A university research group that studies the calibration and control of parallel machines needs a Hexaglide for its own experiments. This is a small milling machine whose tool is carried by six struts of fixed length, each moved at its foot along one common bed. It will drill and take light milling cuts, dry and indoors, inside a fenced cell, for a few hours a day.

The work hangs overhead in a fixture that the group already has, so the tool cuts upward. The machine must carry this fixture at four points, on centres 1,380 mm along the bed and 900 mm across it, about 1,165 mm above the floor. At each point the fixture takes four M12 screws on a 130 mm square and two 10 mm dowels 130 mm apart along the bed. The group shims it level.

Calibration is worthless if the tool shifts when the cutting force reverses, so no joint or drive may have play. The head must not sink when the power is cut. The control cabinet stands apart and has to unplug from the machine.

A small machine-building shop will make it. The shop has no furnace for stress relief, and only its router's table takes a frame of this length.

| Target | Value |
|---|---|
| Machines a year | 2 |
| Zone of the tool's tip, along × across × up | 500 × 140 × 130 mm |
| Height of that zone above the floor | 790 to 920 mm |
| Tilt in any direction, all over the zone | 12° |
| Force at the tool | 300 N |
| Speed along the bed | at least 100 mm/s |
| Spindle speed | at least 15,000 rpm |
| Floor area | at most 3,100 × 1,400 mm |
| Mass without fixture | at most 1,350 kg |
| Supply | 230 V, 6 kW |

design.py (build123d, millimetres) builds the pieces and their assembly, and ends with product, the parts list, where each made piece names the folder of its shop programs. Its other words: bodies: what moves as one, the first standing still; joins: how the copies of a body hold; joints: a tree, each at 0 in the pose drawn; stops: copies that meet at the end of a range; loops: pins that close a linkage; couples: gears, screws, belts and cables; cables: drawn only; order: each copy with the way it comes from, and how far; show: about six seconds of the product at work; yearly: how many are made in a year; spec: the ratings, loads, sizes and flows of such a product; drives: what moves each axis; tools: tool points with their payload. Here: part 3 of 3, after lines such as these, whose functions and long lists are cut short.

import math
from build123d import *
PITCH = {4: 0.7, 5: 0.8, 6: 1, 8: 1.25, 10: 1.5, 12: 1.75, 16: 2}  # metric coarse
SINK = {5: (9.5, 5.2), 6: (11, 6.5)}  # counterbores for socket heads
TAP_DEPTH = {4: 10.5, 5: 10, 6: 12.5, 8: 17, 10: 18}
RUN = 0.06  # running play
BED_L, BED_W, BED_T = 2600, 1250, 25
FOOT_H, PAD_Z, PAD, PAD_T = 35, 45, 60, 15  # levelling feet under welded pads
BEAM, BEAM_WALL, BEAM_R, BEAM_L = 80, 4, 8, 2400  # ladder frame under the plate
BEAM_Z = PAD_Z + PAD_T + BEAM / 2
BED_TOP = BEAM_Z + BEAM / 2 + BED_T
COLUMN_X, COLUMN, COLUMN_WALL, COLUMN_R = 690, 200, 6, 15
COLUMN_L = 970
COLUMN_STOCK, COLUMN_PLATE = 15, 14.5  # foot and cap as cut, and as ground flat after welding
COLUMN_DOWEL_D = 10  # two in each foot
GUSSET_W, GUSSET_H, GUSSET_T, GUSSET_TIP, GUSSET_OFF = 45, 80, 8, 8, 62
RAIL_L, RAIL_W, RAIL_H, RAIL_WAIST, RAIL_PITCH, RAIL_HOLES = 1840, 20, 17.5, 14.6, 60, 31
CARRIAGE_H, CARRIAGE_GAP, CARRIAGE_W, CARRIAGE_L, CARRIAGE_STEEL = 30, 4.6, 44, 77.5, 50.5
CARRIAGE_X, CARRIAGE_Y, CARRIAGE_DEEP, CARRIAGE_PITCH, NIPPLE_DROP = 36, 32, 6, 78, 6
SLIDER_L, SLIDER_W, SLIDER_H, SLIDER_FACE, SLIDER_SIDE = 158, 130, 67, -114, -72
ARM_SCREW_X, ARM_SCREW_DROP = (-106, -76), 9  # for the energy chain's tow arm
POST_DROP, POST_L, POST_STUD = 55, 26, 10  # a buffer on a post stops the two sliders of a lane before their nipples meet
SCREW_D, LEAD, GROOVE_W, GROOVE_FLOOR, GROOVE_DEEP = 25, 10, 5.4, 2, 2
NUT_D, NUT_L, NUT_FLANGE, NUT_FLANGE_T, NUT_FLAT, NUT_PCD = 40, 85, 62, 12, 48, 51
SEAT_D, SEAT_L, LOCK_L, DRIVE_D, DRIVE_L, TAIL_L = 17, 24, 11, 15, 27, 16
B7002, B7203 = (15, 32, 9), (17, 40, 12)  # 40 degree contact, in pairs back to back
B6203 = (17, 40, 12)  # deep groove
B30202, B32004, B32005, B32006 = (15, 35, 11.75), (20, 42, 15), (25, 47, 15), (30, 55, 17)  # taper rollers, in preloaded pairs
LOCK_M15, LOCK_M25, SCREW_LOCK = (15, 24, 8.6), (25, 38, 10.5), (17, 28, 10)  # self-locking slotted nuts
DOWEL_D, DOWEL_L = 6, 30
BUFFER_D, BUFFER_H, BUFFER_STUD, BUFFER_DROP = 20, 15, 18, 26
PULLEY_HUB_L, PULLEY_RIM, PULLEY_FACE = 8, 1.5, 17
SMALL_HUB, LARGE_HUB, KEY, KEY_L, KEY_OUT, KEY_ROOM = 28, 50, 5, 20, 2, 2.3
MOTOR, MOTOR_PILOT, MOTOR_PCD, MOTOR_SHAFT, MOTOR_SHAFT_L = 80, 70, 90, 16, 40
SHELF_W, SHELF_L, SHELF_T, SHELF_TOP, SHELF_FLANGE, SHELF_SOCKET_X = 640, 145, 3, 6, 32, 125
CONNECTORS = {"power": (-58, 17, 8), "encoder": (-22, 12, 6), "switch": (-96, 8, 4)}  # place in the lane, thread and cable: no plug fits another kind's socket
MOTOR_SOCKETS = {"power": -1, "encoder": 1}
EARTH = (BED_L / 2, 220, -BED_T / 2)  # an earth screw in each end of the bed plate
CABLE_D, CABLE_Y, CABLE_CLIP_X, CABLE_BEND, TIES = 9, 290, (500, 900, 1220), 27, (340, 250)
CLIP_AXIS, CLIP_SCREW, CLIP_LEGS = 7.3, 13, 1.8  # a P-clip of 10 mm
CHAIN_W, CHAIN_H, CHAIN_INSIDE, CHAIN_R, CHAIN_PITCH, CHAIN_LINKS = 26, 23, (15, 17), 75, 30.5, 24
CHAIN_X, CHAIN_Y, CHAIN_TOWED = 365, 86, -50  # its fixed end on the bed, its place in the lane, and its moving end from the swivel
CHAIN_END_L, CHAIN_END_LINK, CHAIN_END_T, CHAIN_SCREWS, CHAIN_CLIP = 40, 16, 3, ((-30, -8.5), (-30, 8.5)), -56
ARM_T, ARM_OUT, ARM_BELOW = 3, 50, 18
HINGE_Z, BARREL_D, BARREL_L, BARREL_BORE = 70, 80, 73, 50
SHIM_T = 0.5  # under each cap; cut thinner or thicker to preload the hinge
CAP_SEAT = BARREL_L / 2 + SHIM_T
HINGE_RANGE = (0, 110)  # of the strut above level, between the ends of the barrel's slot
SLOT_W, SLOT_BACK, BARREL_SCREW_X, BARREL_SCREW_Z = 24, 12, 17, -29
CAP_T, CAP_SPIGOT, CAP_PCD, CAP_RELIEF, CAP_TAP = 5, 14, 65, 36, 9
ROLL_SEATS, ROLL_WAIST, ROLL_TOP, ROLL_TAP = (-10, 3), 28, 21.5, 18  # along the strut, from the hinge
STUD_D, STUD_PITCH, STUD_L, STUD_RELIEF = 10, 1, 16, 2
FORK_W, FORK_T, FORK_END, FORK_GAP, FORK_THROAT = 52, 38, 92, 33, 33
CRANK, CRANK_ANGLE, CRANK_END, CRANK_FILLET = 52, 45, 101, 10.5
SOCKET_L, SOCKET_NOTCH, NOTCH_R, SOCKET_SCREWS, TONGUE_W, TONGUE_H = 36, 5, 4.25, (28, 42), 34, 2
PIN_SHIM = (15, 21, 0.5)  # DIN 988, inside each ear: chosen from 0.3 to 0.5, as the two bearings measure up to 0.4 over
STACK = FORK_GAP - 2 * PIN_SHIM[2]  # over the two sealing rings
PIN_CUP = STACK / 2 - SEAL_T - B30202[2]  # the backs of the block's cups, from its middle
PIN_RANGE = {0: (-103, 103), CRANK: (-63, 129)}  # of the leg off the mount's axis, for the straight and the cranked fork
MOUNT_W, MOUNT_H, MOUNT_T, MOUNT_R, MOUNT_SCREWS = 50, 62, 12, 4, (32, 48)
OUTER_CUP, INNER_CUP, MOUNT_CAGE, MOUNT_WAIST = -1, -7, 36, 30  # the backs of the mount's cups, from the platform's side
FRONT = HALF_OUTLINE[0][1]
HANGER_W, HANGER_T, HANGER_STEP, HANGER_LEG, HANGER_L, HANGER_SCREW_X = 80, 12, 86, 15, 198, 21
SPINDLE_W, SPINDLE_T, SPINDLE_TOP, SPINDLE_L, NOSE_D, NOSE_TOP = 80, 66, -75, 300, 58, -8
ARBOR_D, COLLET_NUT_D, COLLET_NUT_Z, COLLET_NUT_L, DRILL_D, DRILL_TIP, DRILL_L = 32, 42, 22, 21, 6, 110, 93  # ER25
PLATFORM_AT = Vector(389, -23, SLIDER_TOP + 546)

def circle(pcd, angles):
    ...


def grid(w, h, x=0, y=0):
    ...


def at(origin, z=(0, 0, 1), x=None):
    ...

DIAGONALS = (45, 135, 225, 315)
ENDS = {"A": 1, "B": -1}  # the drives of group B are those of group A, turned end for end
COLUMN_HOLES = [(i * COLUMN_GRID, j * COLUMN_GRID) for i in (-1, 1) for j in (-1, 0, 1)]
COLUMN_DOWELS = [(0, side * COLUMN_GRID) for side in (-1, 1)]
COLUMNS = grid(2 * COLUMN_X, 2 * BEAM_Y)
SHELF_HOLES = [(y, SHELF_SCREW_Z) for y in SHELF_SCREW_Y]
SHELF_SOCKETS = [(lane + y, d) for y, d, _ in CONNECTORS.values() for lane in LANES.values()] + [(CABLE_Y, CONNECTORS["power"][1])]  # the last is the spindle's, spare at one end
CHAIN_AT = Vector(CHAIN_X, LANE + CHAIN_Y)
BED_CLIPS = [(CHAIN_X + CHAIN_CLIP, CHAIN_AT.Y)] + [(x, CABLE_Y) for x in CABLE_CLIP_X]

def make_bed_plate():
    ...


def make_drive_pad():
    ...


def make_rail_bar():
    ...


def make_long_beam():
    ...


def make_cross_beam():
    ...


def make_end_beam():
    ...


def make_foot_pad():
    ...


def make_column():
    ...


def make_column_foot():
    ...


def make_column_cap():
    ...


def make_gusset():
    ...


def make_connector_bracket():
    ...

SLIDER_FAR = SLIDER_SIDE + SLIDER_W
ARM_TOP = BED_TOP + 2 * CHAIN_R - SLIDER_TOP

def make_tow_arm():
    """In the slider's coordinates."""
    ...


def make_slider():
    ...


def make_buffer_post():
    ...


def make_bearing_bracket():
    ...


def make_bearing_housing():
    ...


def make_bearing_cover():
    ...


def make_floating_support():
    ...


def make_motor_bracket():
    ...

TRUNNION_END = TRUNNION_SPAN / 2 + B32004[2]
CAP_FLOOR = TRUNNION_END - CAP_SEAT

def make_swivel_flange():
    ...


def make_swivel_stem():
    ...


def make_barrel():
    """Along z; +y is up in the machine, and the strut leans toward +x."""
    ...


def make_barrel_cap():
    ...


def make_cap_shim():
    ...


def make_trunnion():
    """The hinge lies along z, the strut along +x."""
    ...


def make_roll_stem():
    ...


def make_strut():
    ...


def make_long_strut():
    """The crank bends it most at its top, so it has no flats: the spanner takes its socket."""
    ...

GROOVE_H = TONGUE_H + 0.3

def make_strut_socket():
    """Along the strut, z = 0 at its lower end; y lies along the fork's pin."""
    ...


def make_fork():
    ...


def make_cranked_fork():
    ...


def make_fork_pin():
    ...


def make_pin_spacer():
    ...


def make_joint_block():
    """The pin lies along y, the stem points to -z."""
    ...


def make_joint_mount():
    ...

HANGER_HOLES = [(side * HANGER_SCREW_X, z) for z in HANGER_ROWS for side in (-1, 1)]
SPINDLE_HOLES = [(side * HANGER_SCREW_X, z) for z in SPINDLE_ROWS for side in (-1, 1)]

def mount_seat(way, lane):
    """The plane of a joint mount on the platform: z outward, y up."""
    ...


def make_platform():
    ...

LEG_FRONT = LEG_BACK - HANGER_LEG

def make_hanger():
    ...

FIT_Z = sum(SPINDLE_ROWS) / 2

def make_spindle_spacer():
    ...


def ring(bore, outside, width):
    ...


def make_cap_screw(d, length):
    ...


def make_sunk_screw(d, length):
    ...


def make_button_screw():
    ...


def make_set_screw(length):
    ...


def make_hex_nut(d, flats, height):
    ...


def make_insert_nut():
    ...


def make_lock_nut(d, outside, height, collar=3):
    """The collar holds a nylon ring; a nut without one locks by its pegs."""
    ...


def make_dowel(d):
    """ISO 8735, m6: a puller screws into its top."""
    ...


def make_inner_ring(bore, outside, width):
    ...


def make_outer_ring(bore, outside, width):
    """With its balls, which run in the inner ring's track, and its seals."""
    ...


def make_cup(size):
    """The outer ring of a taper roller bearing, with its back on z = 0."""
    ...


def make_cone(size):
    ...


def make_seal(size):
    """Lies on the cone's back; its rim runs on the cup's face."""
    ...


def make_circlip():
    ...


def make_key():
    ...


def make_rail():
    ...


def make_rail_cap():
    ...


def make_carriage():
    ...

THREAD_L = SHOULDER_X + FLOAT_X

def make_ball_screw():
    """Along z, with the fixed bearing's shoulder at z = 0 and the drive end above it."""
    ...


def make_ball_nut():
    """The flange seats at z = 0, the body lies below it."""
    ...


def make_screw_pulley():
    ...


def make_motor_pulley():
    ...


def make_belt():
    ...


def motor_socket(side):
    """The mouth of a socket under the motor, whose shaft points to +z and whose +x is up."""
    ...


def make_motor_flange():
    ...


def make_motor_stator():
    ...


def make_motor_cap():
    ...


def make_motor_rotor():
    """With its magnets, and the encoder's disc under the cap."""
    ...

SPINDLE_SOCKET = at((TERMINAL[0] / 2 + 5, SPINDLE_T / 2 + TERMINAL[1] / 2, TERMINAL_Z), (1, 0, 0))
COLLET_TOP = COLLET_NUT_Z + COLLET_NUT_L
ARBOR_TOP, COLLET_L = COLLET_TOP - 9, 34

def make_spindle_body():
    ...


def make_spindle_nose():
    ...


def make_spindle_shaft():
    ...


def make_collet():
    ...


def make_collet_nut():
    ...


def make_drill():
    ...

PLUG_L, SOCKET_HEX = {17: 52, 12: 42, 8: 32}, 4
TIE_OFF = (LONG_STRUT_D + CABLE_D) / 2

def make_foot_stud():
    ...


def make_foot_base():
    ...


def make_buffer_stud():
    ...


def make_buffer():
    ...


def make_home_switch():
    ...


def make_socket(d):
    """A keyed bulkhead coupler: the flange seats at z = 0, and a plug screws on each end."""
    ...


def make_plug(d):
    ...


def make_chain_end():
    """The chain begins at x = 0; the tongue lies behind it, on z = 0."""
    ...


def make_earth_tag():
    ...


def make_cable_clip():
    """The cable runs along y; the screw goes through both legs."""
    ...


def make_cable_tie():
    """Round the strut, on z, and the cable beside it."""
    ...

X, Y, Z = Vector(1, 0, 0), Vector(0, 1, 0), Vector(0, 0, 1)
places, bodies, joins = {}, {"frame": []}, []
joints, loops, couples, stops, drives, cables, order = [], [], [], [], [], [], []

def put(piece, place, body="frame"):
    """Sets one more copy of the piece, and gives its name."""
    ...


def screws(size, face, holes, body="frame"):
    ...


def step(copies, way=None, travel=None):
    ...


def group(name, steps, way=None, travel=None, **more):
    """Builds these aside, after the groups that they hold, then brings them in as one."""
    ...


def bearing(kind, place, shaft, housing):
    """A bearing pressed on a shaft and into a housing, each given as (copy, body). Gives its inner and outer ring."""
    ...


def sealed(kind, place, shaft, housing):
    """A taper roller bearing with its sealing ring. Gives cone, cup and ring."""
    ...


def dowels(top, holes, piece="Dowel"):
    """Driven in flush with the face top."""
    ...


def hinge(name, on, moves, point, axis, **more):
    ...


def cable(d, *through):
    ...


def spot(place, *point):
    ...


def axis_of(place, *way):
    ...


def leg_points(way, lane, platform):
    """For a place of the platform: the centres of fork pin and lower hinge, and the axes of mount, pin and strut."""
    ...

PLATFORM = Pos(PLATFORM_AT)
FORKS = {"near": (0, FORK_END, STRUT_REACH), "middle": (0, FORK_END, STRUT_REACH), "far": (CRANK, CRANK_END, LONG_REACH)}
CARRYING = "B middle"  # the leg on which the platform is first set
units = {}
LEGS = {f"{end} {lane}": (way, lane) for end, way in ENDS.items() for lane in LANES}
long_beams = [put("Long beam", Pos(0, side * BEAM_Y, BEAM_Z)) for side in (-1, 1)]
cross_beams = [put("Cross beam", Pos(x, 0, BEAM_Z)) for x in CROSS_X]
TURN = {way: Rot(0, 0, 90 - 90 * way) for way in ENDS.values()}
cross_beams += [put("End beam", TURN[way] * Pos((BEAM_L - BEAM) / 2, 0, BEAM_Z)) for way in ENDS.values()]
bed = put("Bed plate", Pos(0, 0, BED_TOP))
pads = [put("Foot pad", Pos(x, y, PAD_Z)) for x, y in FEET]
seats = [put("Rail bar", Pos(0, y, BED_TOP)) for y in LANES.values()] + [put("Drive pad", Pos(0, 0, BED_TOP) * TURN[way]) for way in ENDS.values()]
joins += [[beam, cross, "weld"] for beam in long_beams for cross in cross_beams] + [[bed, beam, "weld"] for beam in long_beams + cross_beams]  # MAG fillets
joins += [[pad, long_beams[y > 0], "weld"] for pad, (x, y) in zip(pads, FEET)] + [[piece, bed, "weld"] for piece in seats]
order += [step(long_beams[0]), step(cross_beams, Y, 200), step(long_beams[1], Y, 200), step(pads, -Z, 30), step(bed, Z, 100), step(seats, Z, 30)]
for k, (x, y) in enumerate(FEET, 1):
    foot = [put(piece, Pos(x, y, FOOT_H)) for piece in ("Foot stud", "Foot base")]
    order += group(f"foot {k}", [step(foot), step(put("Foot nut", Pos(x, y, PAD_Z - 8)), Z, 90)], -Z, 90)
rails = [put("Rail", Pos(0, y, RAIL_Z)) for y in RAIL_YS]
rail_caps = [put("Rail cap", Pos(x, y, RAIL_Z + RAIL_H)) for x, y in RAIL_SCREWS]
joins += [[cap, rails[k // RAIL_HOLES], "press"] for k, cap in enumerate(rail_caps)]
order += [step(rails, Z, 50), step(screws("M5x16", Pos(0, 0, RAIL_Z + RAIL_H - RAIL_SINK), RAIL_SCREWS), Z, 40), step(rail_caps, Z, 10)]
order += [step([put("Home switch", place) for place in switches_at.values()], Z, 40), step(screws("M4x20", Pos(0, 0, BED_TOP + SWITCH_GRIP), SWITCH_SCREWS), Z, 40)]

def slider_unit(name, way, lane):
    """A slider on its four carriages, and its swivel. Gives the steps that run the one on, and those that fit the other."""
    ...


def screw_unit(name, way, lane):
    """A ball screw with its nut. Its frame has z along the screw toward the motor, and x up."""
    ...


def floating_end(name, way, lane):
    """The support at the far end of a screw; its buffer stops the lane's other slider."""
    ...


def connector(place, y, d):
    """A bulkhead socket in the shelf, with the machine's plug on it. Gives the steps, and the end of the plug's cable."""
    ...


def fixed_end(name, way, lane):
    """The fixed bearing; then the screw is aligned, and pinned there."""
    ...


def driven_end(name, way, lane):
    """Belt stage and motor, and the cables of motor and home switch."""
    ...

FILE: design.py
def lower_joint(name, way, lane):
    """Barrel, trunnion and roll stem; then the strut with its socket."""
    _, centre, _, across, along = leg_points(way, lane, PLATFORM)
    head, knuckle, rod = (f"{name} {link}" for link in ("head", "trunnion", "strut"))
    crank, _, reach = FORKS[lane]
    forward = Vector(along.X, along.Y).normalized()
    barrel_at = at(centre, forward.cross(Z), forward)
    level = axis_of(barrel_at, 0, 0, 1)
    steps = [step(put("Barrel", barrel_at, head), Z, 60), step(screws("M6x16", barrel_at * at((0, BARREL_SCREW_Z, 0), Y, X), [(-BARREL_SCREW_X, 0), (BARREL_SCREW_X, 0)], head), Z, 100)]

    roll_at = at(centre, along, level.cross(along))
    trunnion, stem = put("Trunnion", at(centre, level, along), knuckle), put("Roll stem", roll_at, rod)
    lower, upper = (bearing("7002", roll_at * Pos(0, 0, z), (stem, rod), (trunnion, knuckle)) for z in ROLL_SEATS)
    lock = put("Lock nut M15", roll_at * at((0, 0, ROLL_SEATS[0]), -Z, X), rod)
    inside, capping = [step(trunnion), step(upper, along, 20), step(stem, along, 50), step(lower, -along, 30), step(lock, -along, 20)], []
    for k, out in enumerate((-level, level), 1):
        cap_at = at(centre + out * CAP_SEAT, out, forward)
        cap, shim = put("Barrel cap", cap_at, head), put("Cap shim", cap_at * Pos(0, 0, -SHIM_T), head)
        cone, cup, seal = sealed("32004", cap_at * at((0, 0, CAP_FLOOR), -Z, X), (trunnion, knuckle), (cap, head))
        inside += [step(seal, out, 30), step(cone, out, 30)]
        capping += group(f"{name} cap {k}", [step(cap), step(shim, -out, 20), step(cup, -out, 30)], path=[list(out * 18), list(Z * 100)])
        capping.append(step([put("Sunk screw M4x12", cap_at * Pos(x, y, CAP_T), head) for x, y in circle(CAP_PCD, DIAGONALS)], out, 16))
    steps += group(knuckle, inside, path=[list(level * math.copysign(BARREL_L / 2 + TRUNNION_END + 1, level.Y)), list(Z * 100)]) + capping

    # The strut is screwed in and leaned to the barrel's key hole. It is tightened to 45 N m, about 25 kN, against a hexagon key in the roll stem.
    strut_at = at(centre, along, across.cross(along))
    socket_at = strut_at * Pos(0, 0, reach)
    bar, socket = put("Long strut" if crank else "Strut", strut_at, rod), put("Strut socket", socket_at, rod)
    joins.append([bar, socket, "press"])
    steps += group(rod, [step(bar), step(socket, along, 30), step(put("Sunk screw M8x20", socket_at * Pos(0, 0, SOCKET_L - GROOVE_H), rod), along, 30)], along, 50)

    rise = math.degrees(math.asin(along.Z))
    hinge(f"{name} hinge", head, knuckle, centre, level, range=[round(end - rise, 1) for end in HINGE_RANGE])
    hinge(f"{name} roll", knuckle, rod, centre, along)
    units[name].update(strut=bar, strut_at=strut_at, socket_at=socket_at, along=along)
    return steps


def upper_joint(name, way, lane):
    """Mount and block on the platform; the fork and its pin; the screws that join it to the strut. Gives these three lists of steps."""
    pin, centre, normal, across, along = leg_points(way, lane, PLATFORM)
    rod, rocker, crank = f"{name} strut", f"{name} block", FORKS[lane][0]
    mount_at, fork_at = PLATFORM * mount_seat(way, lane).location, at(pin, across, -along)
    mount, block = put("Joint mount", mount_at, "platform"), put("Joint block", at(pin, normal, across.cross(normal)), rocker)
    prongs, axle = put("Cranked fork" if crank else "Fork", fork_at, rod), put("Fork pin", fork_at, rod)
    joins.append([axle, prongs, "press"])

    cone, cup, seal = sealed("32004", mount_at * Pos(0, 0, OUTER_CUP), (block, rocker), (mount, "platform"))
    inner_cone, inner_cup = bearing("30202", mount_at * at((0, 0, INNER_CUP), -Z, X), (block, rocker), (mount, "platform"))
    lock = put("Lock nut M15", mount_at * at((0, 0, INNER_CUP - B30202[2]), -Z, X), rocker)
    inside = [step(block), step(seal, -normal, 50), step(cone, -normal, 50),
              *group(f"{name} cups", [step(mount), step(cup, normal, 30), step(inner_cup, -normal, 30)], -normal, 60), step(inner_cone, -normal, 30), step(lock, -normal, 20)]
    inside.append(step(put("Pin spacer", fork_at, rod), across, 30))
    for out in (-across, across):  # a dummy pin keeps spacer, cones and rings in the block until the fork is on
        cone, cup, seal = sealed("30202", at(pin + out * PIN_CUP, out, normal), (axle, rod), (block, rocker))
        inside += [step(copy, out, 20) for copy in (cup, cone, seal)]
    mounting = [*group(f"{name} mount", inside, normal, 40), step(screws("M6x16", mount_at * Pos(0, 0, MOUNT_T - SINK[6][1]), grid(*MOUNT_SCREWS), "platform"), normal, 60)]

    # The fork slides on with 0.6 to 1 to spare, and a shim is pushed in behind each ear to fill that.
    # The inner nut draws the pin in. Both nuts are then tightened, and clamp ears, shims, cones and spacer solid.
    outward, free = axis_of(fork_at, 0, 1, 0), across * math.copysign(1, across.X * way)  # the pin goes in from the side that faces away from the other group
    ears = [at(pin + free * side * FORK_W / 2, free * side, along) for side in (-1, 1)]
    inner, outer = ([put("Washer M14", ear, rod), put("Nut M14", ear * Pos(0, 0, 2.5), rod)] for ear in ears)
    shims = [put("Pin shim", at(pin + out * STACK / 2, out, normal), rod) for out in (-across, across)]
    pinning = [step(prongs, outward, 80), step(shims, axis_of(fork_at * Rot(0, 0, CRANK_ANGLE if crank else 0), 0, 1, 0), 35), *[step(copy, outward, 50) for copy in inner]]
    pinning += [step(axle, free, 80), step(outer[0], free, 20), step(outer[1], free, 20)]
    closing = [step(screw, -along, 60) for screw in screws("M4x40", units[name]["socket_at"] * at((0, 0, SOCKET_NOTCH), -Z, X), grid(*SOCKET_SCREWS), rod)]

    swing = normal.get_angle(centre - pin)
    hinge(f"{name} pin", rod, rocker, pin, across, range=[round(end - swing, 1) for end in PIN_RANGE[crank]])
    if name == CARRYING:
        hinge(f"{name} mount", rocker, "platform", mount_at.position, normal)
    else:  # each of the mount's two bearings closes the leg's loop
        loops.extend({"between": [rocker, "platform"], "at": list(spot(mount_at, 0, 0, z)), "axis": list(normal)} for z in (OUTER_CUP + B32004[2] / 2, INNER_CUP - B30202[2] / 2))
    return mounting, pinning, closing


# The connector bracket and the earth screw of each end; the paint is masked under the tag.
for way in ENDS.values():
    shelf_at = TURN[way] * Pos(BEAM_L / 2, 0, BEAM_Z)
    order += [step(put("Connector bracket", shelf_at), X * way, 120), step(screws("M4x8", shelf_at * at((SHELF_T, 0, 0), X, Y), SHELF_HOLES), X * way, 40)]
    earth_at = TURN[way] * at(Vector(EARTH) + Z * BED_TOP, X, Y)
    order += [step(put("Earth tag", earth_at), X * way, 20), step(screws("M6x10", earth_at * Pos(0, 0, 1), [(0, 0)]), X * way, 30)]

# Each slider's carriages are tightened on its rails, while all their screws lie open: the pair on the nut's side against the rib, the others after a full stroke.
# The B sliders then wait on mounting rails. All six ball screws pass through the A sliders, and the B sliders run on over them.
sliding = {name: slider_unit(name, *where) for name, where in LEGS.items()}
passing_in = {name: screw_unit(name, *where) for name, where in LEGS.items()}
order += [s for name in LEGS if name[0] == "A" for s in sliding[name][0]] + [s for name in LEGS for s in passing_in[name]]
order += [s for name in LEGS if name[0] == "B" for s in sliding[name][0]]
order += [s for end in (floating_end, fixed_end, driven_end) for name, where in LEGS.items() for s in end(name, *where)]

# The legs stand up from the sliders; the platform is built aside and set on the first of them, and the other forks slide in.
# A hoist holds the platform until the last pin is in
order += [s for _, swivel in sliding.values() for s in swivel] + [s for name, where in LEGS.items() for s in lower_joint(name, *where)]
built = {name: upper_joint(name, *where) for name, where in LEGS.items()}
platform = put("Platform", PLATFORM, "platform")
spindle = [put("Spindle body", PLATFORM, "platform"), put("Spindle nose", PLATFORM, "platform"), put("Spindle shaft", PLATFORM, "spindle")]
collet, collet_nut, drill = (put(piece, PLATFORM, "spindle") for piece in ("Collet", "Collet nut", "Drill"))
joins.append([collet, drill, "clamp"])
# The platform's bore alone centres the spindle. The gap between its bare mounting face and the hanger is measured, and the spacer ground to it.
fitted = put("Spindle spacer", PLATFORM * Pos(0, 0, FIT_Z) * Plane.XZ.offset(SPINDLE_T / 2).location, "platform")
head_steps = [step(platform), *[s for mounting, *_ in built.values() for s in mounting], step(put("Hanger", PLATFORM, "platform"), -Y, 60),
              step(screws("M6x16", PLATFORM * Plane.XZ.offset(HANGER_T - FRONT - SINK[6][1]).location, HANGER_HOLES, "platform"), -Y, 30), step(spindle, -Z, 160), step(fitted, X, 90),
              step(screws("M6x25", PLATFORM * Plane.XZ.offset(-LEG_FRONT - SINK[6][1]).location, SPINDLE_HOLES, "platform"), -Y, 40), *built[CARRYING][1]]
order += [*group("platform", head_steps, path=[list(units[CARRYING]["along"] * 4), list(Z * 400)]), *built[CARRYING][2]]
order += [s for name in LEGS if name != CARRYING for s in built[name][1] + built[name][2]] + [step(collet, Z, 50), step(collet_nut, Z, 30), step(drill, Z, 40)]
hinge("spindle", "platform", "spindle", PLATFORM_AT + Z * NOSE_TOP, Z)
drives.append({"joint": "spindle", "by": [spindle[0], spindle[2]], "rated": 0.8, "peak": 1.2, "speed": 108000, "brake": False})

# The spindle's cable runs down the far strut of group A, with a slack loop at each end, then through an energy chain and along the bed
TOWING, TIED = "A far slider", "A far strut"
carrier = units["A far"]
fixed_at, moving_at = Pos(CHAIN_AT + Z * BED_TOP), carrier["top"] * Pos(CHAIN_TOWED, CHAIN_Y, ARM_TOP)
chain_ends = ((fixed_at, "frame"), (moving_at, TOWING))
order += [step(put("Tow arm", carrier["top"], TOWING), Y, 30), step(screws("M5x10", carrier["top"] * at((0, SLIDER_FAR + ARM_T, -ARM_SCREW_DROP), Y, X), [(x, 0) for x in ARM_SCREW_X], TOWING), Y, 20),
          step([put("Chain end", *end) for end in chain_ends], Y, 40), *[step(screws("M4x8", place * Pos(0, 0, CHAIN_END_T), CHAIN_SCREWS, body), Z, 20) for place, body in chain_ends]]
clips_at = [(moving_at * at((CHAIN_CLIP, 0, 0), Z, Y), TOWING)] + [(at((x, y, BED_TOP), Z, -Y), "frame") for x, y in BED_CLIPS]
order += [step([put("Cable clip", *clip) for clip in clips_at], Z, 20), step([screws("M5x10", place * Pos(0, 0, CLIP_LEGS), [(CLIP_SCREW, 0)], body)[0] for place, body in clips_at], Z, 20)]
ties_at = [carrier["strut_at"] * Pos(0, 0, z) * Rot(0, 0, 180) for z in TIES]
ties = [put("Cable tie", place, TIED) for place in ties_at]
joins += [[tie, carrier["strut"], "tie"] for tie in ties]
spindle_plug_at = PLATFORM * SPINDLE_SOCKET
fitting, tail = connector(Pos(), *SHELF_SOCKETS[-1])
order += [step(put("Plug M17", spindle_plug_at, "platform"), X, 20), *fitting, {"put": ties, "in_place": "tied"}]
leaving, (towed_clip, first_clip, *bed_clips) = spot(spindle_plug_at, 0, 0, PLUG_L[17]), [spot(place, 0, 0, CLIP_AXIS) for place, _ in clips_at]
bend = spot(fixed_at, (CHAIN_LINKS * CHAIN_PITCH - math.pi * CHAIN_R + moving_at.position.X - CHAIN_X) / 2, 0, CHAIN_H / 2 + CHAIN_R)
in_chain = [(TOWING, spot(moving_at, 0, 0, CHAIN_H / 2), X), *[("frame", bend + radial * CHAIN_R, heading) for radial, heading in ((Z, X), (X, -Z), (-Z, -X))], ("frame", spot(fixed_at, 0, 0, CHAIN_H / 2), -X)]
cable(CHAIN_H, *in_chain)
cable(CABLE_D, ("platform", leaving, X), ("platform", leaving + Vector(40, 50, -30), (-0.2, 1, -0.3)), ("platform", leaving + Vector(0, 140, 0), (-0.2, 0.6, 1)), (TIED, leaving + Vector(45, 156, 75), (1, -0.3, 0)),
      *[(TIED, spot(place, TIE_OFF, 0, 0), -carrier["along"]) for place in ties_at], (TOWING, towed_clip + Vector(0, 20, 170), (-0.3, 1, -0.7)), (TOWING, towed_clip + Vector(-70, 35, 60), (-0.2, -0.3, -1)), (TOWING, towed_clip, X),
      *in_chain, ("frame", first_clip, -X), ("frame", first_clip + Vector(-CABLE_BEND, CABLE_BEND), Y), ("frame", first_clip + Y * 2 * CABLE_BEND, X),
      *[("frame", point, X) for point in bed_clips], ("frame", Vector(BED_L / 2 - 2, CABLE_Y, BED_TOP + CABLE_BEND), X), tail)

# The columns are welded aside and stress relieved; foot and cap are then ground flat and parallel. They are bolted on last, and dowelled.
for k, (x, y) in enumerate(COLUMNS, 1):
    stand = Pos(x, y, BED_TOP + COLUMN_PLATE)
    sole, tube = put("Column foot", Pos(x, y, BED_TOP)), put("Column", stand * Pos(0, 0, COLUMN_L / 2))
    lid = put("Column cap", stand * Pos(0, 0, COLUMN_L))
    gussets = [put("Gusset", stand * Rot(0, 0, turn) * at((COLUMN / 2, side * GUSSET_OFF + GUSSET_T / 2, 0), -Y, X)) for turn in range(0, 360, 90) for side in (-1, 1)]
    joins += [[tube, plate, "weld"] for plate in (sole, lid, *gussets)] + [[sole, gusset, "weld"] for gusset in gussets]  # MAG fillets
    order += group(f"column {k}", [step(sole), step(tube, Z, 50), step(gussets, Z, 100), step(lid, Z, 50)], Y * math.copysign(1, y), 400)
    order += [step(screws("M10x30", stand, COLUMN_HOLES), Z, 40), step(dowels(stand, COLUMN_DOWELS, "Column dowel"), Z, 40)]


def move(shift, tilt=(0, 0, 0), turns=0, seconds=1):
    goal = Pos(PLATFORM_AT + Vector(shift)) * Rot(*tilt)
    strokes = {name: round(leg_points(*where, goal)[1].X - leg_points(*where, PLATFORM)[1].X, 1) for name, where in LEGS.items()}
    return {"move": {**strokes, "spindle": 360 * turns}, "seconds": seconds}


def copies(piece, shape):
    return [place * shape for place in places[piece]]


SCREWS = [(4, 8), (4, 20), (4, 40), (5, 10), (5, 16), (5, 20), (6, 10), (6, 16), (6, 20), (6, 25), (8, 20), (8, 35), (10, 30)]

if __name__ == "__main__":
    assembly = Compound(children=[
        *copies("Bed plate", make_bed_plate()),  # Bed plate
        *copies("Rail bar", make_rail_bar()),  # Rail bar
        *copies("Drive pad", make_drive_pad()),  # Drive pad
        *copies("Long beam", make_long_beam()),  # Long beam
        *copies("Cross beam", make_cross_beam()),  # Cross beam
        *copies("End beam", make_end_beam()),  # End beam
        *copies("Foot pad", make_foot_pad()),  # Foot pad
        *copies("Column", make_column()),  # Column
        *copies("Column foot", make_column_foot()),  # Column foot
        *copies("Column cap", make_column_cap()),  # Column cap
        *copies("Gusset", make_gusset()),  # Gusset
        *copies("Connector bracket", make_connector_bracket()),  # Connector bracket

        *copies("Tow arm", make_tow_arm()),  # Tow arm
        *copies("Slider", make_slider()),  # Slider
        *copies("Buffer post", make_buffer_post()),  # Buffer post
        *copies("Bearing bracket", make_bearing_bracket()),  # Bearing bracket
        *copies("Bearing housing", make_bearing_housing()),  # Bearing housing
        *copies("Bearing cover", make_bearing_cover()),  # Bearing cover
        *copies("Floating support", make_floating_support()),  # Floating support
        *copies("Motor bracket", make_motor_bracket()),  # Motor bracket
        *copies("Swivel flange", make_swivel_flange()),  # Swivel flange
        *copies("Swivel stem", make_swivel_stem()),  # Swivel stem
        *copies("Barrel", make_barrel()),  # Barrel
        *copies("Barrel cap", make_barrel_cap()),  # Barrel cap
        *copies("Cap shim", make_cap_shim()),  # Cap shim
        *copies("Trunnion", make_trunnion()),  # Trunnion
        *copies("Roll stem", make_roll_stem()),  # Roll stem
        *copies("Strut", make_strut()),  # Strut
        *copies("Long strut", make_long_strut()),  # Long strut
        *copies("Strut socket", make_strut_socket()),  # Strut socket
        *copies("Fork", make_fork()),  # Fork
        *copies("Cranked fork", make_cranked_fork()),  # Cranked fork
        *copies("Fork pin", make_fork_pin()),  # Fork pin
        *copies("Pin spacer", make_pin_spacer()),  # Pin spacer
        *copies("Joint block", make_joint_block()),  # Joint block
        *copies("Joint mount", make_joint_mount()),  # Joint mount
        *copies("Platform", make_platform()),  # Platform
        *copies("Hanger", make_hanger()),  # Hanger
        *copies("Spindle spacer", make_spindle_spacer()),  # Spindle spacer
        *copies("Rail", make_rail()),  # Rail
        *copies("Rail cap", make_rail_cap()),  # Rail cap
        *copies("Carriage", make_carriage()),  # Carriage
        *copies("Ball screw", make_ball_screw()),  # Ball screw
        *copies("Ball nut", make_ball_nut()),  # Ball nut
        *copies("Screw pulley", make_screw_pulley()),  # Screw pulley
        *copies("Motor pulley", make_motor_pulley()),  # Motor pulley
        *copies("Belt", make_belt()),  # Belt
        *copies("Key", make_key()),  # Key
        *copies("Motor flange", make_motor_flange()),  # Motor flange
        *copies("Motor stator", make_motor_stator()),  # Motor stator
        *copies("Motor cap", make_motor_cap()),  # Motor cap
        *copies("Motor rotor", make_motor_rotor()),  # Motor rotor
        *copies("Spindle body", make_spindle_body()),  # Spindle body
        *copies("Spindle nose", make_spindle_nose()),  # Spindle nose
        *copies("Spindle shaft", make_spindle_shaft()),  # Spindle shaft
        *copies("Collet", make_collet()),  # Collet
        *copies("Collet nut", make_collet_nut()),  # Collet nut
        *copies("Drill", make_drill()),  # Drill
        *copies("Foot stud", make_foot_stud()),  # Foot stud
        *copies("Foot base", make_foot_base()),  # Foot base
        *copies("Buffer stud", make_buffer_stud()),  # Buffer stud
        *copies("Buffer", make_buffer()),  # Buffer
        *copies("Home switch", make_home_switch()),  # Home switch
        *copies("Chain end", make_chain_end()),  # Chain end
        *copies("Cable clip", make_cable_clip()),  # Cable clip
        *copies("Cable tie", make_cable_tie()),  # Cable tie
        *copies("Earth tag", make_earth_tag()),  # Earth tag
        *copies("Circlip", make_circlip()),  # Circlip
        *copies("Dowel", make_dowel(DOWEL_D)),  # Dowel
        *copies("Column dowel", make_dowel(COLUMN_DOWEL_D)),  # Column dowel
        *copies("Pin shim", ring(PIN_SHIM[0] + RUN, *PIN_SHIM[1:])),  # Pin shim
        *copies("7002 inner ring", make_inner_ring(*B7002)),  # 7002 inner ring
        *copies("7002 outer ring", make_outer_ring(*B7002)),  # 7002 outer ring
        *copies("7203 inner ring", make_inner_ring(*B7203)),  # 7203 inner ring
        *copies("7203 outer ring", make_outer_ring(*B7203)),  # 7203 outer ring
        *copies("6203 inner ring", make_inner_ring(*B6203)),  # 6203 inner ring
        *copies("6203 outer ring", make_outer_ring(*B6203)),  # 6203 outer ring
        *copies("30202 inner ring", make_cone(B30202)),  # 30202 inner ring
        *copies("30202 outer ring", make_cup(B30202)),  # 30202 outer ring
        *copies("30202 sealing ring", make_seal(B30202)),  # 30202 sealing ring
        *copies("32004 inner ring", make_cone(B32004)),  # 32004 inner ring
        *copies("32004 outer ring", make_cup(B32004)),  # 32004 outer ring
        *copies("32004 sealing ring", make_seal(B32004)),  # 32004 sealing ring
        *copies("32005 inner ring", make_cone(B32005)),  # 32005 inner ring
        *copies("32005 outer ring", make_cup(B32005)),  # 32005 outer ring
        *copies("32006 inner ring", make_cone(B32006)),  # 32006 inner ring
        *copies("32006 outer ring", make_cup(B32006)),  # 32006 outer ring
        *copies("32006 sealing ring", make_seal(B32006)),  # 32006 sealing ring
        *copies("Lock nut M15", make_lock_nut(*LOCK_M15)),  # Lock nut M15
        *copies("Lock nut M25", make_lock_nut(*LOCK_M25)),  # Lock nut M25
        *copies("Screw lock nut", make_lock_nut(*SCREW_LOCK, collar=0)),  # Screw lock nut
        *copies("Washer M14", ring(15, 28, 2.5)),  # Washer M14
        *copies("Nut M14", make_hex_nut(14, 21, 7)),  # Nut M14
        *copies("Nut M6", make_insert_nut()),  # Nut M6
        *copies("Foot nut", make_hex_nut(16, 24, 8)),  # Foot nut
        *copies("Socket M17", make_socket(17)),  # Socket M17
        *copies("Socket M12", make_socket(12)),  # Socket M12
        *copies("Socket M8", make_socket(8)),  # Socket M8
        *copies("Plug M17", make_plug(17)),  # Plug M17
        *copies("Plug M12", make_plug(12)),  # Plug M12
        *copies("Plug M8", make_plug(8)),  # Plug M8
        *copies("Set screw M4x6", make_set_screw(6)),  # Set screw M4x6
        *copies("Set screw M4x16", make_set_screw(16)),  # Set screw M4x16
        *copies("Sunk screw M4x12", make_sunk_screw(4, 12)),  # Sunk screw M4x12
        *copies("Sunk screw M8x20", make_sunk_screw(8, 20)),  # Sunk screw M8x20
        *copies("Button screw M6x30", make_button_screw()),  # Button screw M6x30
        *copies("Screw M4x8", make_cap_screw(4, 8)),  # Screw M4x8
        *copies("Screw M4x20", make_cap_screw(4, 20)),  # Screw M4x20
        *copies("Screw M4x40", make_cap_screw(4, 40)),  # Screw M4x40
        *copies("Screw M5x10", make_cap_screw(5, 10)),  # Screw M5x10
        *copies("Screw M5x16", make_cap_screw(5, 16)),  # Screw M5x16
        *copies("Screw M5x20", make_cap_screw(5, 20)),  # Screw M5x20
        *copies("Screw M6x10", make_cap_screw(6, 10)),  # Screw M6x10
        *copies("Screw M6x16", make_cap_screw(6, 16)),  # Screw M6x16
        *copies("Screw M6x20", make_cap_screw(6, 20)),  # Screw M6x20
        *copies("Screw M6x25", make_cap_screw(6, 25)),  # Screw M6x25
        *copies("Screw M8x20", make_cap_screw(8, 20)),  # Screw M8x20
        *copies("Screw M8x35", make_cap_screw(8, 35)),  # Screw M8x35
        *copies("Screw M10x30", make_cap_screw(10, 30)),  # Screw M10x30
    ])


def thread(male, d, pitch, start, end):
    return {"male": male, "d": d, "pitch": pitch, "from": list(start), "to": list(end)}


def made(piece, material, finish, **more):
    return {piece: {"folder": piece.lower().replace(" ", "_"), "material": material, "finish": finish, **more}}


def bought(name, material, finish, grams, *threads, **more):
    return {"bought": name, "material": material, "finish": finish, "grams": grams, **({"threads": list(threads)} if threads else {}), **more}


RED, STEEL, MILD = "#a8483a paint", "steel C45", "mild steel S235"
TOUGH = "alloy steel 42CrMo4"  # as sold, about 30 HRC, for the journals that the struts bend
GUIDE = f"profile rail and carriage 20, lightly preloaded, no play, {RAIL_L} long, 17.8 kN"
# The legs multiply a slider's play tenfold, so nut and fixed bearing have none. The nut's preload of 1.2 kN lifts at 3.3 kN, over a slider's greatest load.
BALL_SCREW = f"ball screw and nut 25 x 10, thread {THREAD_L} long, 29 kN, class C5, nut preloaded to 4% by oversize balls, no axial play"
SERVO = "AC servo motor 80 frame 230 V 750 W, 2.4 N m, with 24 V spring brake and absolute encoder"
SPINDLE = "air-cooled spindle motor 230 V 1.5 kW, 18000 rpm, ER25, with fan and thermal switch"
FOOT, BUMPER = "levelling foot M16 x 80, base 80, 800 kg", "polyurethane buffer with stud 20 x 15, M6 x 18, 90 Shore A"
CHAIN = f"energy chain, {CHAIN_INSIDE[0]} x {CHAIN_INSIDE[1]} inside, bend radius {CHAIN_R}: end bracket, sold in pairs with {CHAIN_LINKS} links"
BEARINGS = {"7002": ("angular contact ball bearing 7002-B-2RS, 15 x 32 x 9", 32, 0.3),
            "7203": ("angular contact ball bearing 7203-B-2RS P5, 17 x 40 x 12, one of a matched back-to-back pair with heavy preload", 66, 0.3),
            "6203": ("deep groove ball bearing 6203-2RS, 17 x 40 x 12", 65, 0.3), "30202": ("taper roller bearing 30202-A, 15 x 35 x 11.75", 50, 0.65),
            "32004": ("taper roller bearing 32004-X, 20 x 42 x 15", 98, 0.65), "32005": ("taper roller bearing 32005-X, 25 x 47 x 15", 115, 0.65),
            "32006": ("taper roller bearing 32006-X, 30 x 55 x 17", 170, 0.65)}  # name, grams, and the inner ring's share of them
STUD = thread(True, STUD_D, STUD_PITCH, (0, 0, ROLL_TOP - STUD_L), (0, 0, ROLL_TOP - STUD_RELIEF))
pieces = {}
for piece in ("Bed plate", "Drive pad", "Long beam", "Cross beam", "End beam", "Column", "Column foot", "Column cap", "Gusset", "Connector bracket"):
    pieces |= made(piece, MILD, RED)
for piece in ("Bearing housing", "Swivel flange", "Barrel", "Barrel cap", "Trunnion", "Strut socket", "Fork", "Cranked fork", "Pin spacer", "Joint mount", "Platform", "Hanger"):
    pieces |= made(piece, STEEL, "bright steel")
pieces |= made("Swivel stem", TOUGH, "bright steel") | made("Joint block", TOUGH, "bright steel") | made("Cap shim", "stainless steel 304", "bright steel")
for piece in ("Bearing bracket", "Bearing cover", "Floating support"):
    pieces |= made(piece, STEEL, "grey steel")
pieces |= made("Motor bracket", MILD, "#54585a paint") | made("Tow arm", MILD, "#54585a paint") | made("Fork pin", "case-hardening steel 16MnCr5", "ground steel")
pieces |= made("Spindle spacer", MILD, "ground steel") | made("Rail bar", MILD, RED) | made("Foot pad", MILD, RED, threads=[thread(False, 16, PITCH[16], (0, 0, 0), (0, 0, PAD_T))])
pieces |= made("Slider", STEEL, "bright steel", threads=[thread(False, 6, PITCH[6], (SLIDER_FACE, 0, -POST_DROP), (SLIDER_FACE + TAP_DEPTH[6], 0, -POST_DROP))])
pieces |= made("Buffer post", STEEL, "bright steel", threads=[thread(True, 6, PITCH[6], (0, 0, -POST_STUD), (0, 0, -2))])
pieces |= made("Strut", TOUGH, "bright steel", threads=[STUD]) | made("Long strut", TOUGH, "bright steel", threads=[STUD])
pieces |= made("Roll stem", TOUGH, "bright steel", threads=[thread(False, STUD_D, STUD_PITCH, (0, 0, ROLL_TOP), (0, 0, ROLL_TOP - ROLL_TAP))])
pieces |= {f"Screw M{d}x{length}": {"bought": f"ISO4762 M{d}x{length}", "finish": "blackened steel"} for d, length in SCREWS}  # class 12.9
for kind, (name, grams, share) in BEARINGS.items():
    pieces |= {f"{kind} {ring} ring": bought(name, "bearing steel", "ground steel", round(part * grams)) for ring, part in (("inner", share), ("outer", 1 - share))}
for kind, grams in (("30202", 1.5), ("32004", 2.2), ("32006", 3.5)):
    pieces[f"{kind} sealing ring"] = bought(f"steel sealing ring for taper roller size {kind}, outer lip", "zinc steel", "zinc steel", grams)
for piece, (d, _, height), pitch, kind, grams in (("Lock nut M15", LOCK_M15, 1, "GUK, nylon ring", 13), ("Lock nut M25", LOCK_M25, 1.5, "GUK, nylon ring", 38), ("Screw lock nut", SCREW_LOCK, 1, "ZM, locking pegs", 26)):
    pieces[piece] = bought(f"self-locking slotted bearing nut M{d}x{pitch}, {kind}", "steel", "blackened steel", grams, thread(False, d, pitch, (0, 0, 0), (0, 0, height)))
for d, (kind, grams) in {17: ("M17 power connector, 6 poles and earth, 630 V 14 A", 50), 12: ("M12 encoder connector, 8 poles, 30 V 2 A", 20), 8: ("M8 sensor connector, 3 poles, 30 V 3 A", 9)}.items():
    pieces[f"Socket M{d}"] = bought(f"keyed bulkhead socket, {kind}", "brass", "nickel", grams, thread(True, d, 1, (0, 0, -18), (0, 0, 0)), thread(True, d, 1, (0, 0, SOCKET_HEX), (0, 0, 16)))
    pieces[f"Plug M{d}"] = bought(f"keyed cable plug, {kind}", "PA6", "black plastic", grams, thread(False, d, 1, (0, 0, 0), (0, 0, 12)))
pieces |= {
    "Rail": bought(GUIDE, "bearing steel", "ground steel", 4070),
    "Carriage": bought(GUIDE, "bearing steel", "grey steel", 300, *[thread(False, 5, 0.8, (x, y, CARRIAGE_H), (x, y, CARRIAGE_H - CARRIAGE_DEEP)) for x, y in grid(CARRIAGE_X, CARRIAGE_Y)]),
    "Rail cap": bought("rail hole cap C5", "acetal (POM)", "#1f8a55 plastic", 0.2),
    "Ball screw": bought(BALL_SCREW, "bearing steel", "bright steel", 6700, thread(True, SCREW_D, LEAD, (0, 0, -THREAD_L), (0, 0, 0)), thread(True, SEAT_D, 1, (0, 0, SEAT_L - 1), (0, 0, SEAT_L + LOCK_L))),
    "Ball nut": bought(BALL_SCREW, "bearing steel", "bright steel", 572, thread(False, SCREW_D, LEAD, (0, 0, NUT_FLANGE_T - NUT_L + 2), (0, 0, NUT_FLANGE_T - 2))),
    "Screw pulley": bought("timing pulley AT5, zero gap, 60 teeth, 16 mm belt, bore 15, keyway, drilled for the locking pin", "aluminium 6061", "aluminium", 398, thread(False, 4, 0.7, (0, DRIVE_D / 2, PULLEY_HUB_L / 2), (0, LARGE_HUB / 2, PULLEY_HUB_L / 2))),
    "Motor pulley": bought("timing pulley AT5, zero gap, 20 teeth, 16 mm belt, bore 16, keyway", "steel", "bright steel", 100, thread(False, 4, 0.7, (0, MOTOR_SHAFT / 2, PULLEY_HUB_L / 2), (0, SMALL_HUB / 2, PULLEY_HUB_L / 2))),
    "Belt": bought("timing belt AT5, polyurethane, 16 wide, endless, 420 long, 84 teeth", "rubber", "black rubber", 21, flexible=True),
    "Key": bought("parallel key DIN6885 A 5 x 5 x 20, steel C45", "steel C45", "bright steel", 3.7),
    "Motor flange": bought(SERVO, "aluminium", "aluminium", 380),
    "Motor stator": bought(SERVO, "steel", "#24282e paint", 2900, *[thread(True, CONNECTORS[kind][1], 1, motor_socket(side).position, spot(motor_socket(side), 0, 0, 12)) for kind, side in MOTOR_SOCKETS.items()]),
    "Motor cap": bought(SERVO, "aluminium", "aluminium", 260),
    "Motor rotor": bought(SERVO, "steel", "ground steel", 1300),
    "Spindle body": bought(SPINDLE, "aluminium", "#77787c paint", 3300, *[thread(False, 6, 1, (x, -SPINDLE_T / 2, z), (x, 14 - SPINDLE_T / 2, z)) for x, z in SPINDLE_HOLES],
                           thread(True, 17, 1, SPINDLE_SOCKET.position, spot(SPINDLE_SOCKET, 0, 0, 12))),
    "Spindle nose": bought(SPINDLE, "steel", "bright steel", 900),
    "Spindle shaft": bought(SPINDLE, "steel", "ground steel", 1500, thread(True, ARBOR_D, 1.5, (0, 0, COLLET_NUT_Z - 4), (0, 0, ARBOR_TOP))),
    "Collet": bought("spring clamp collet ER25, 6 mm", "spring steel", "ground steel", 80),
    "Collet nut": bought("collet nut ER25 UM", "steel", "bright steel", 100, thread(False, ARBOR_D, 1.5, (0, 0, COLLET_NUT_Z), (0, 0, COLLET_TOP - 6))),
    "Drill": bought("twist drill DIN 338, 6 mm, HSS", "tool steel", "blackened steel", 15),
    "Foot stud": bought(FOOT, "zinc steel", "zinc steel", 189, thread(True, 16, 2, (0, 0, 0), (0, 0, 80))),
    "Foot base": bought(FOOT, "PA6", "black plastic", 60),
    "Buffer stud": bought(BUMPER, "zinc steel", "zinc steel", 7, thread(True, 6, 1, (0, 0, -BUFFER_STUD), (0, 0, 0))),
    "Buffer": bought(BUMPER, "rubber", "black rubber", 4.5),
    "Home switch": bought("inductive home and limit switch 24 V 0.2 W, 4 mm, block type", "zinc", "nickel", 60),
    "Chain end": bought(CHAIN, "PA6", "black plastic", 7),
    "Cable clip": bought("cable clip 9 mm, rubber-lined steel, M5", "zinc steel", "zinc steel", 6.5),
    "Cable tie": bought("black nylon cable tie, 4.8 wide, closed round strut and cable", "PA6", "black plastic", 1.5),
    "Earth tag": bought("ring terminal M6 for the earth lead, 6 mm2", "copper", "tin", 2),
    "Circlip": bought("shaft circlip DIN 471 17 x 1, groove 16.2 x 1.1", "spring steel", "blackened steel", 0.8, flexible=True),
    "Dowel": bought("hardened pull dowel 6 m6 x 30, tapped M4", "steel", "ground steel", 6),
    "Column dowel": bought("hardened pull dowel 10 m6 x 30, tapped M6", "steel", "ground steel", 17),
    "Pin shim": bought("shim ring 15 x 21 x 0.5, steel, DIN 988", "steel", "bright steel", 0.7),
    "Washer M14": {"bought": "ISO7089 M14", "finish": "bright steel"},
    "Nut M14": {"bought": "ISO4035 M14x1.5", "finish": "bright steel"},
    "Nut M6": {"bought": "ISO7040 M6"},
    "Button screw M6x30": {"bought": "ISO7380 M6x30", "finish": "blackened steel"},
    "Foot nut": {"bought": "ISO4035 M16"},
    "Set screw M4x6": {"bought": "ISO4026 M4x6"},
    "Set screw M4x16": {"bought": "ISO4026 M4x16"},
    "Sunk screw M4x12": {"bought": "ISO10642 M4x12", "finish": "bright steel"},
    "Sunk screw M8x20": {"bought": "ISO10642 M8x20", "finish": "blackened steel"},
}

product = {
    "name": "Parallel milling machine",
    "yearly": 2,
    "pieces": pieces,
    "bodies": bodies,
    "joins": joins,
    # There 300 N at the tool asks at most 3.0 kN of a straight strut, 2.1 kN of a cranked one and 2.6 kN of a slider.
    # It is stiff in x and z, but the cranked legs bend: 300 N in y moves the tool about 0.3, and up to 0.6 in a corner, so cuts across the bed are light ones.
    # A slider has its whole range only while the others follow: the controller keeps the legs apart. Swivels, rolls and mounts have no stops.
    "joints": joints,
    "loops": loops,
    "couples": couples,
    "stops": stops,
    "drives": drives,
    "tools": [{"on": drill, "at": list(PLATFORM_AT + Z * DRILL_TIP), "payload_kg": 30}],
    # Supply, all from the cabinet, whose trunk cables plug into the bulkhead sockets from below:
    #   230 V three-phase from six servo drives, 4.5 A rated and 13 A peak each: the 8 mm power cable of each motor, 4 x 0.75 mm2 with its earth core, on M17.
    #   24 V 6 A from the control supply: each motor's brake, 0.5 A, on the drive's brake output and a pair in the power cable;
    #     each home switch, 10 mA, on a controller input through its 4 mm lead, on M8.
    #   5 V 0.2 A from each drive: the motor's absolute encoder, through its shielded 6 mm cable, on M12.
    #   230 V three-phase 7 A from the inverter: the spindle, through the 9 mm chain cable, 4 x 1 + 2 x 0.25 mm2, on M17; its fan is on its own shaft.
    #     The pair takes its thermal switch to the inverter's trip input, and the earth core earths spindle and platform. Each drive and supply has its own breaker in the cabinet.
    #   The stop button on the cabinet opens the contactor of all seven drives and drops the six brakes; so does the gate of the fence
    #     that must stand round this machine, whose belts and screws lie open. The bed has its own earth screw at each end.
    "cables": cables,
    "order": order,
    "show": [
        move((-470, 23, -90), turns=2, seconds=1.6),  # along the bed, lowering the tool
        move((-470, 23, -20), turns=4, seconds=0.6),  # a drilling stroke
        move((-470, 23, -110), turns=6, seconds=0.6),
        move((-380, 70, -110), (-10, 0, 0), turns=8, seconds=0.8),  # a tilted contour
        move((-290, 23, -110), (0, 12, 0), turns=10, seconds=0.8),
        move((-380, -30, -110), (10, 0, 0), turns=12, seconds=0.8),
        move((0, 0, 0), turns=14, seconds=1.4),
    ],
    "spec": {
        "grams": 1200000,
        "size": [None, BED_W, None],
        "volts": 230,
        "watts": 6000,
        "loads": [{"on": collet_nut, "newtons": 300, "way": way} for way in ([1, 0, 0], [0, 1, 0], [0, 0, -1])],
    },
}
